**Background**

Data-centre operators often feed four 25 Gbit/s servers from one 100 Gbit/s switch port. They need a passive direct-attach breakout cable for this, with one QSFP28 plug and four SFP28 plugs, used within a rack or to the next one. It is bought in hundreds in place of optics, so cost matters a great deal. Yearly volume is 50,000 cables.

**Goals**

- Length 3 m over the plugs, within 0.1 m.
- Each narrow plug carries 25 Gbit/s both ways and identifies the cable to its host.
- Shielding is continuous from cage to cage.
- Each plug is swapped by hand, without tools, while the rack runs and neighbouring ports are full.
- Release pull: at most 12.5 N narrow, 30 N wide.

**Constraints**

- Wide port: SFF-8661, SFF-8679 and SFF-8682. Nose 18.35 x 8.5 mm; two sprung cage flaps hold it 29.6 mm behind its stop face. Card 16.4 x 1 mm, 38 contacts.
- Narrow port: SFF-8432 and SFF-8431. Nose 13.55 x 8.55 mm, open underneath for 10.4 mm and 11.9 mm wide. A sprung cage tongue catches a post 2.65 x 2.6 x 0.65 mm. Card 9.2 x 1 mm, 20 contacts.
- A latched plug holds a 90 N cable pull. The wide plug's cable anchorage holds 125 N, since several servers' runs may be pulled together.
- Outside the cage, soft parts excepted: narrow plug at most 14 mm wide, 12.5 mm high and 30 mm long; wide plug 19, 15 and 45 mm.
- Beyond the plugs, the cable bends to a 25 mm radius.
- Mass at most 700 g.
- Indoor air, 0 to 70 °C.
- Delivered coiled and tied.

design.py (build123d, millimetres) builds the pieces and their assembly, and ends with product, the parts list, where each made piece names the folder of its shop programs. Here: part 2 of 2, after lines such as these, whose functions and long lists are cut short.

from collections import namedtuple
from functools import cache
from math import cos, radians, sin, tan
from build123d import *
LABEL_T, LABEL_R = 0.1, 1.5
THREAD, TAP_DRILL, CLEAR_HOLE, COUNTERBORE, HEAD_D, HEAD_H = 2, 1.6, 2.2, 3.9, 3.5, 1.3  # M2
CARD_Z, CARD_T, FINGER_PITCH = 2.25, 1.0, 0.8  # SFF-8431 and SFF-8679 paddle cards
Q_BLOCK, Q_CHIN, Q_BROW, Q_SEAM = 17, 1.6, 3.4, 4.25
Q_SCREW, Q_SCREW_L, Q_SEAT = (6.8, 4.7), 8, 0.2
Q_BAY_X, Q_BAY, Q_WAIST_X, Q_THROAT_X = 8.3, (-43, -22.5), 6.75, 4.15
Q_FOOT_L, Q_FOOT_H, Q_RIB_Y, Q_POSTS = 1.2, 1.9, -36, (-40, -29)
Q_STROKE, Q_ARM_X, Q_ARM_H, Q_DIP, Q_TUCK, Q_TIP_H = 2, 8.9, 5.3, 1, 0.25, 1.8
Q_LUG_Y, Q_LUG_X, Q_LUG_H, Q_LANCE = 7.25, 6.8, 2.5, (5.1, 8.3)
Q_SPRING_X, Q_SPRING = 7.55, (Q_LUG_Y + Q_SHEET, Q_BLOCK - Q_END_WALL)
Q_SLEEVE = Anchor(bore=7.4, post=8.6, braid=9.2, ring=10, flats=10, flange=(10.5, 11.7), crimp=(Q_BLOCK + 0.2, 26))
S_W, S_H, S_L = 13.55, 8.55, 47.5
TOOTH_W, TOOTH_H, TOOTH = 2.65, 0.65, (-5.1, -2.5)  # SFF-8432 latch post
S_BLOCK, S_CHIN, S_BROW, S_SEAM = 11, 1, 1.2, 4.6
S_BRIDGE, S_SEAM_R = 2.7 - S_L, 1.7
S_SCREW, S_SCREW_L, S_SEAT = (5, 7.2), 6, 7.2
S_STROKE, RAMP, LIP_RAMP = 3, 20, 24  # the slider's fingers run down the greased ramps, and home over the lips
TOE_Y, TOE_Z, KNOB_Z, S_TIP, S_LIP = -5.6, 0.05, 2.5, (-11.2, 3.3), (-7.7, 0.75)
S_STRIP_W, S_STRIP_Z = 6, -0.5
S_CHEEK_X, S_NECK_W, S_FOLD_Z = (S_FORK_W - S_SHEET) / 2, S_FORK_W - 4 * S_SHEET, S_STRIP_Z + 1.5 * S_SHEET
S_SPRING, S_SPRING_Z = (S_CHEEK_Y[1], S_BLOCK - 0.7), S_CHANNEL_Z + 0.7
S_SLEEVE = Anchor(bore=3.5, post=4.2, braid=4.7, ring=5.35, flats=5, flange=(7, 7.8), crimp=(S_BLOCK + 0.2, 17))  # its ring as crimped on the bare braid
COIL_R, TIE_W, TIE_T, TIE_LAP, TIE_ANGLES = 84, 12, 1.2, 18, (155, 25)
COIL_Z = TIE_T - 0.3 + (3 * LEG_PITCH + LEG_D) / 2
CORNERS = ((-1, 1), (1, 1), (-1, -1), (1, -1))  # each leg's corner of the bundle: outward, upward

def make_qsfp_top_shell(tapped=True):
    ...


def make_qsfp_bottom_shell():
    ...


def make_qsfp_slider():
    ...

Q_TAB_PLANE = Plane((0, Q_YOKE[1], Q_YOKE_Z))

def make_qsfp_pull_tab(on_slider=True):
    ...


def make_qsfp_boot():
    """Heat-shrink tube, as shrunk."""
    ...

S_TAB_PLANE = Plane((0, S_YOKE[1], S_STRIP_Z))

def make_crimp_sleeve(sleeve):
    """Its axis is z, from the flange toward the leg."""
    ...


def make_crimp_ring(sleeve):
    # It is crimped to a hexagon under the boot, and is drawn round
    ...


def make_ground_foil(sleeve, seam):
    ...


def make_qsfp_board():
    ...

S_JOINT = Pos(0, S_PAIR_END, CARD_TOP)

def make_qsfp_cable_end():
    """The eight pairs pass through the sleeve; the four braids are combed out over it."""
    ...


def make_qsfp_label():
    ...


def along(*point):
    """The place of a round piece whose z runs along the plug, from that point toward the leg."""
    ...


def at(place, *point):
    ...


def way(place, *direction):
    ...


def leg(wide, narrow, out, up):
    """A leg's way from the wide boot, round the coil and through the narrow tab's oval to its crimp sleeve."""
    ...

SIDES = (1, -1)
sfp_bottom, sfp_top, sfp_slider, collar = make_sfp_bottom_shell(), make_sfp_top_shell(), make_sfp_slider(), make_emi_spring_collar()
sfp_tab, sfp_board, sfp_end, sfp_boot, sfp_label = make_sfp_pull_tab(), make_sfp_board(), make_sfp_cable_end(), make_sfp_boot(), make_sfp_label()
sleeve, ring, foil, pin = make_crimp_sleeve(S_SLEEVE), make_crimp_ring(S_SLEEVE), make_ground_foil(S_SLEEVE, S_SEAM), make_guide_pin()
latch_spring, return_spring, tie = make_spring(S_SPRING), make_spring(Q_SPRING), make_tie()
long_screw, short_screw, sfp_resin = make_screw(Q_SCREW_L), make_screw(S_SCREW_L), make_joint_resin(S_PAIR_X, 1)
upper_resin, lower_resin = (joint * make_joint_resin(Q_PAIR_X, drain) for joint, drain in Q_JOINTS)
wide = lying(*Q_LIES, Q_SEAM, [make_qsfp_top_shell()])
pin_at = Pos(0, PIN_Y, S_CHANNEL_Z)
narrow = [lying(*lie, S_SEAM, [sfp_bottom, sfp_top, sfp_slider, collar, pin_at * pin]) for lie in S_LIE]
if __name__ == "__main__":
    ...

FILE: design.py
    assembly = Compound(children=[
        wide * make_qsfp_top_shell(),  # QSFP top shell-1
        wide * make_qsfp_bottom_shell(),  # QSFP bottom shell-1
        wide * make_qsfp_slider(),  # QSFP slider-1
        wide * Q_TAB_PLANE.location * make_qsfp_pull_tab(),  # QSFP pull tab-1
        wide * Pos(Z=CARD_Z) * make_qsfp_board(),  # QSFP board-1
        wide * make_qsfp_cable_end(),  # QSFP cable end-1
        wide * make_qsfp_boot(),  # QSFP boot-1
        wide * along(0, Q_SLEEVE.flange[0], Q_SEAM) * make_crimp_sleeve(Q_SLEEVE),  # QSFP crimp sleeve-1
        wide * along(0, Q_SLEEVE.crimp[0], Q_SEAM) * make_crimp_ring(Q_SLEEVE),  # QSFP crimp ring-1
        wide * make_ground_foil(Q_SLEEVE, Q_SEAM),  # Ground foil-1
        wide * make_qsfp_label(),  # QSFP label-1
        wide * upper_resin,  # QSFP joint resin-1
        wide * lower_resin,  # QSFP lower joint resin-1
        *[wide * along(s * Q_SPRING_X, Q_SPRING[0], Q_SEAM) * return_spring for s in SIDES],  # Return spring
        *[wide * Pos(s * Q_SCREW[0], Q_SCREW[1], Q_SEAT) * Rot(X=180) * long_screw for s in SIDES],  # QSFP screw
        *[plug * sfp_bottom for plug in narrow],  # SFP bottom shell
        *[plug * sfp_top for plug in narrow],  # SFP top shell
        *[plug * sfp_slider for plug in narrow],  # SFP slider
        *[plug * S_TAB_PLANE.location * sfp_tab for plug in narrow],  # SFP pull tab
        *[plug * pin_at * pin for plug in narrow],  # Guide pin
        *[plug * along(s * S_CHEEK_X, S_SPRING[0], S_SPRING_Z) * latch_spring for plug in narrow for s in SIDES],  # Latch spring
        *[plug * collar for plug in narrow],  # EMI spring collar
        *[plug * Pos(Z=CARD_Z) * sfp_board for plug in narrow],  # SFP board
        *[plug * sfp_end for plug in narrow],  # SFP cable end
        *[plug * S_JOINT * sfp_resin for plug in narrow],  # SFP joint resin
        *[plug * along(0, S_SLEEVE.flange[0], S_SEAM) * sleeve for plug in narrow],  # Crimp sleeve
        *[plug * along(0, S_SLEEVE.crimp[0], S_SEAM) * ring for plug in narrow],  # Crimp ring
        *[plug * foil for plug in narrow],  # SFP ground foil
        *[plug * sfp_boot for plug in narrow],  # SFP boot
        *[plug * Pos(Z=S_H - LABEL_T) * sfp_label for plug in narrow],  # SFP label
        *[plug * Pos(s * S_SCREW[0], S_SCREW[1], S_SEAT) * short_screw for plug in narrow for s in SIDES],  # SFP screw
        *[Rot(Z=angle) * Pos(COIL_R, 0, COIL_Z) * tie for angle in TIE_ANGLES],  # Tie
    ])

    LEGS = range(1, 5)
    BLUE, NICKEL = "#2a6cb8 plastic", "nickel"

    def made(folder, material, finish, **more):
        return {"folder": folder, "material": material, "finish": finish, **more}

    def screw(length):
        return {"bought": f"pan head screw JIS B 1111 M2x{length}, cross recess, nylon locking patch", "material": "stainless steel 304", "finish": "stainless steel", "threads": [{"male": True, "d": THREAD, "pitch": 0.4, "from": [0, 0, 0], "to": [0, 0, -length]}]}

    def boot(size):
        return {"bought": f"heat-shrink tube 2:1, thin wall, adhesive-lined, {size}", "material": "polyolefin", "finish": "black rubber", "flexible": True}

    def two(name, n):
        return [f"{name}-{2 * n - 1}", f"{name}-{2 * n}"]

    def hooked_in(copy, plug, pivot, angle, slide):
        return {"put": [copy], "turn": {"at": at(plug, 0, *pivot), "axis": way(plug, 1, 0, 0), "angle": angle}, "path": [way(plug, 0, *move) for move in slide]}

    def put(copies, plug, *direction, travel=15):
        return {"put": copies, "from": way(plug, *direction), "travel": travel}

    wide_steps = [
        {"group": "wide pull", "steps": [{"put": ["QSFP slider-1"]}, put(["QSFP pull tab-1"], wide, 0, 1, 0)]},
        {"group": "wide core", "steps": [
            {"put": ["QSFP crimp sleeve-1"]}, put(["QSFP crimp ring-1"], wide, 0, 1, 0), {"put": ["QSFP cable end-1"], "in_place": "threaded"},
            {"put": ["QSFP boot-1"], "in_place": "threaded"}, {"put": ["Ground foil-1"], "in_place": "wound"},
            put(["QSFP board-1"], wide, 0, -1, 0), {"put": ["QSFP joint resin-1", "QSFP lower joint resin-1"], "in_place": "poured"}]},
        {"group": "wide plug", "steps": [
            {"put": ["QSFP bottom shell-1"]}, put(["@wide core"], wide, 0, 0, 1), put(["@wide pull"], wide, 0, 0, 1), put(["Return spring-1", "Return spring-2"], wide, 0, 0, 1),
            hooked_in("QSFP top shell-1", wide, (Q_BAY[0] + Q_FOOT_L, Q_FOOT_H), 7, [(-2, 0), (0, 15)]),
            put(["QSFP screw-1", "QSFP screw-2"], wide, 0, 0, -1), put(["QSFP label-1"], wide, 0, 0, -1)]},
        {"put": ["@wide plug"]}]

    def narrow_steps(n, plug):
        swing, run = 8, 4.5
        return [
            {"group": f"narrow release {n}", "steps": [{"put": [f"SFP slider-{n}"]}, put([f"SFP pull tab-{n}"], plug, 0, 1, 0)]},
            {"group": f"core {n}", "steps": [
                {"put": [f"Crimp sleeve-{n}"]}, {"put": [f"SFP cable end-{n}"], "in_place": "threaded"}, put([f"Crimp ring-{n}"], plug, 0, 1, 0), put([f"SFP boot-{n}"], plug, 0, 1, 0),
                {"put": [f"SFP ground foil-{n}"], "in_place": "wound"}, put([f"SFP board-{n}"], plug, 0, 0, -1), {"put": [f"SFP joint resin-{n}"], "in_place": "poured"}]},
            {"group": f"plug {n}", "steps": [
                {"put": [f"SFP bottom shell-{n}"]}, put(two("Latch spring", n), plug, 0, 0, -1),
                hooked_in(f"@narrow release {n}", plug, S_LIP, -swing, [(run * cos(radians(LIP_RAMP + swing)), -run * sin(radians(LIP_RAMP + swing))), (0, -15)]),
                put([f"Guide pin-{n}"], plug, 0, 0, -1), put([f"@core {n}"], plug, 0, 0, 1, travel=25),
                hooked_in(f"SFP top shell-{n}", plug, (S_BRIDGE, S_H), 8, [(2, 0), (0, 15)]),
                put(two("SFP screw", n), plug, 0, 0, 1),
                {"put": [f"EMI spring collar-{n}"], "in_place": "opened"},  # the split band is sprung open at its seam to pass over the nose
                put([f"SFP label-{n}"], plug, 0, 0, 1)]},
            {"put": [f"@plug {n}"], "from": [0, 0, 1], "travel": 60}]

    wide_pull, narrow_pull = {"wide release": Q_STROKE}, {f"release {n}.slide": S_STROKE for n in LEGS}

    product = {
        "name": "100G breakout cable, QSFP28 to 4 x SFP28, 3 m",
        "yearly": 50000,

        "pieces": {
            "QSFP top shell": made("qsfp_top_shell", "zinc", NICKEL),
            "QSFP bottom shell": made("qsfp_bottom_shell", "zinc", NICKEL),
            "QSFP slider": made("qsfp_slider", "stainless steel 304", "stainless steel"),
            "QSFP pull tab": made("qsfp_pull_tab", "TPU", BLUE),  # both tabs: 55 Shore D
            "QSFP board": made("qsfp_board", "FR4", "green"),
            "QSFP crimp sleeve": made("qsfp_crimp_sleeve", "brass C260", "tin"),
            "QSFP crimp ring": made("qsfp_crimp_ring", "brass C260", "brass"),
            "QSFP label": made("qsfp_label", "PET", "white plastic"),
            "Return spring": made("return_spring", "stainless spring steel 301", "stainless steel"),
            "SFP bottom shell": made("sfp_bottom_shell", "zinc", NICKEL),
            "SFP top shell": made("sfp_top_shell", "zinc", NICKEL),
            "SFP slider": made("sfp_slider", "stainless steel 304", "stainless steel"),
            "SFP pull tab": made("sfp_pull_tab", "TPU", BLUE),
            "Guide pin": made("guide_pin", "stainless steel 304", "stainless steel"),
            "Latch spring": made("latch_spring", "stainless spring steel 301", "stainless steel"),
            "EMI spring collar": made("emi_spring_collar", "stainless spring steel 301", "stainless steel", flexible=True),
            "SFP board": made("sfp_board", "FR4", "green"),
            "Crimp sleeve": made("crimp_sleeve", "brass C260", "tin"),
            "Crimp ring": made("crimp_ring", "brass C260", "brass", set=True),
            "SFP label": made("sfp_label", "PET", "white plastic"),
            "QSFP cable end": {"bought": "twinax cable 26 AWG, 100 ohm: the braids and eight pairs of the four legs, stripped and wrapped", "material": "copper", "finish": "aluminium", "grams": 5},
            "SFP cable end": {"bought": "twinax cable 26 AWG, 100 ohm: the jacket, braid and two pairs of one leg, stripped", "material": "copper", "finish": "aluminium", "grams": 1},
            "QSFP boot": boot("12.7/6.4, wall 0.75 fully shrunk, 23 long"),
            "SFP boot": boot("6.4/3.2, wall 0.75 fully shrunk, 12 long"),
            "Ground foil": {"bought": "copper foil tape 5 wide, conductive adhesive", "material": "copper", "finish": "copper"},
            "SFP ground foil": {"bought": "copper foil tape 3 wide, conductive adhesive", "material": "copper", "finish": "copper"},
            "QSFP joint resin": {"bought": "UV-curing resin, 60 mg", "material": "resin", "finish": "#d9a441 plastic"},
            "QSFP lower joint resin": {"bought": "UV-curing resin, 60 mg", "material": "resin", "finish": "#d9a441 plastic"},
            "SFP joint resin": {"bought": "UV-curing resin, 35 mg", "material": "resin", "finish": "#d9a441 plastic"},
            "QSFP screw": screw(Q_SCREW_L),
            "SFP screw": screw(S_SCREW_L),
            "Tie": {"bought": "hook-and-loop cable tie 12 x 125", "material": "fabric", "finish": "black fabric", "grams": 1, "flexible": True},
        },
        "bodies": {"frame": [], "wide slider": ["QSFP slider-1", "QSFP pull tab-1"], **{f"slider {n}": [f"SFP slider-{n}", f"SFP pull tab-{n}"] for n in LEGS}},
        "joins": [
            *[[f"{a}-1", f"{b}-1", how] for a, b, how in (
                ("QSFP pull tab", "QSFP slider", "overmould"), ("QSFP boot", "QSFP cable end", "glue"), ("QSFP crimp sleeve", "QSFP cable end", "crimp"), ("QSFP crimp ring", "QSFP cable end", "crimp"),
                ("Ground foil", "QSFP crimp sleeve", "glue"), ("QSFP cable end", "QSFP board", "solder"), ("QSFP joint resin", "QSFP board", "glue"), ("QSFP lower joint resin", "QSFP board", "glue"),
                ("QSFP label", "QSFP bottom shell", "glue"))],
            *[[f"{a}-{n}", f"{b}-{n}", how] for n in LEGS for a, b, how in (
                ("SFP pull tab", "SFP slider", "overmould"), ("SFP boot", "Crimp ring", "glue"), ("Crimp sleeve", "SFP cable end", "crimp"), ("Crimp ring", "SFP cable end", "crimp"),
                ("SFP ground foil", "Crimp sleeve", "glue"), ("SFP cable end", "SFP board", "solder"), ("SFP joint resin", "SFP board", "glue"), ("Guide pin", "SFP bottom shell", "press"),
                ("EMI spring collar", "SFP top shell", "snap"), ("SFP label", "SFP top shell", "glue"))]],  # a collar's barbs catch in both shells
        "joints": [
            {"name": "wide release", "type": "slide", "on": "frame", "moves": "wide slider", "at": at(wide, 0, Q_LUG_Y, Q_SEAM), "axis": way(wide, 0, 1, 0), "range": [0, Q_STROKE]},
            *[{"name": f"release {n}", "type": "turn-slide", "on": "frame", "moves": f"slider {n}", "at": at(plug, 0, S_BLOCK - S_STROKE, S_STRIP_Z), "axis": way(plug, 0, 1, 0), "about": way(plug, 1, 0, 0),
               "range": {"slide": [0, S_STROKE], "turn": [0, 5]}} for n, plug in zip(LEGS, narrow)]],
        "stops": [
            *[{"joint": "wide release", "at": end, "between": ["QSFP slider-1", "QSFP bottom shell-1"]} for end in (0, Q_STROKE)],  # the lugs meet both shells
            *[{"joint": f"release {n}.slide", "at": end, "between": [f"SFP slider-{n}", f"{stop}-{n}"]} for n in LEGS for end, stop in ((0, "SFP bottom shell"), (S_STROKE, "Guide pin"))]],
        "followers": [{"joint": f"release {n}.turn", "between": [f"SFP slider-{n}", f"SFP bottom shell-{n}"], "pushed": True} for n in LEGS],
        "springs": [
            *[{"copy": f"Return spring-{k}", "from": ["wide slider", at(wide, s * Q_SPRING_X, Q_SPRING[0], Q_SEAM)], "to": ["frame", at(wide, s * Q_SPRING_X, Q_SPRING[1], Q_SEAM)]} for k, s in enumerate(SIDES, 1)],
            *[{"copy": f"Latch spring-{2 * n + k}", "from": [f"slider {n}", at(plug, s * S_CHEEK_X, S_SPRING[0], S_SPRING_Z)], "to": ["frame", at(plug, s * S_CHEEK_X, S_SPRING[1], S_SPRING_Z)]}
              for n, plug in zip(LEGS, narrow) for k, s in enumerate(SIDES, -1)]],
        "cables": [leg(wide, plug, *corner) for plug, corner in zip(narrow, CORNERS)],  # the legs are cut equally long; drawn untwisted, the inner two are 0.2 m shorter
        # Each leg is threaded through its tab's oval, boots and rings before its plugs are built, and tabs are moulded where they sit
        "order": [*wide_steps, *[step for n in (3, 4, 1, 2) for step in narrow_steps(n, narrow[n - 1])], {"put": ["Tie-1", "Tie-2"], "in_place": "wound"}],
        "show": [
            {"move": {joint: stroke * pulled for joint, stroke in strokes.items()}, "seconds": seconds}
            for strokes in (wide_pull, narrow_pull, wide_pull | narrow_pull) for pulled, seconds in ((1, 1.3), (0, 0.7))],
        "spec": {
            "mates": [["QSFP top shell-1", "QSFP module"], ["SFP bottom shell-4", "SFP module"]],
            "swap": {"pull": way(wide, 0, 1, 0), "grip": "QSFP pull tab-1", "release": "wide release", "tools": False},  # each narrow plug comes out likewise by its own tab
            "loads": [{"joint": "wide release", "newtons": 30}, {"joint": "release 4.slide", "newtons": 12.5},
                      {"on": "QSFP crimp sleeve-1", "newtons": 125, "way": way(wide, 0, 1, 0)}, {"on": "Crimp sleeve-4", "newtons": 90, "way": way(narrow[3], 0, 1, 0)},
                      {"on": "SFP bottom shell-4", "newtons": 90, "way": way(narrow[3], 0, -1, 0), "at": at(narrow[3], 0, TOOTH[1], -TOOTH_H / 2)}],
            "volts": 3.3, "watts": 0.05},
    }
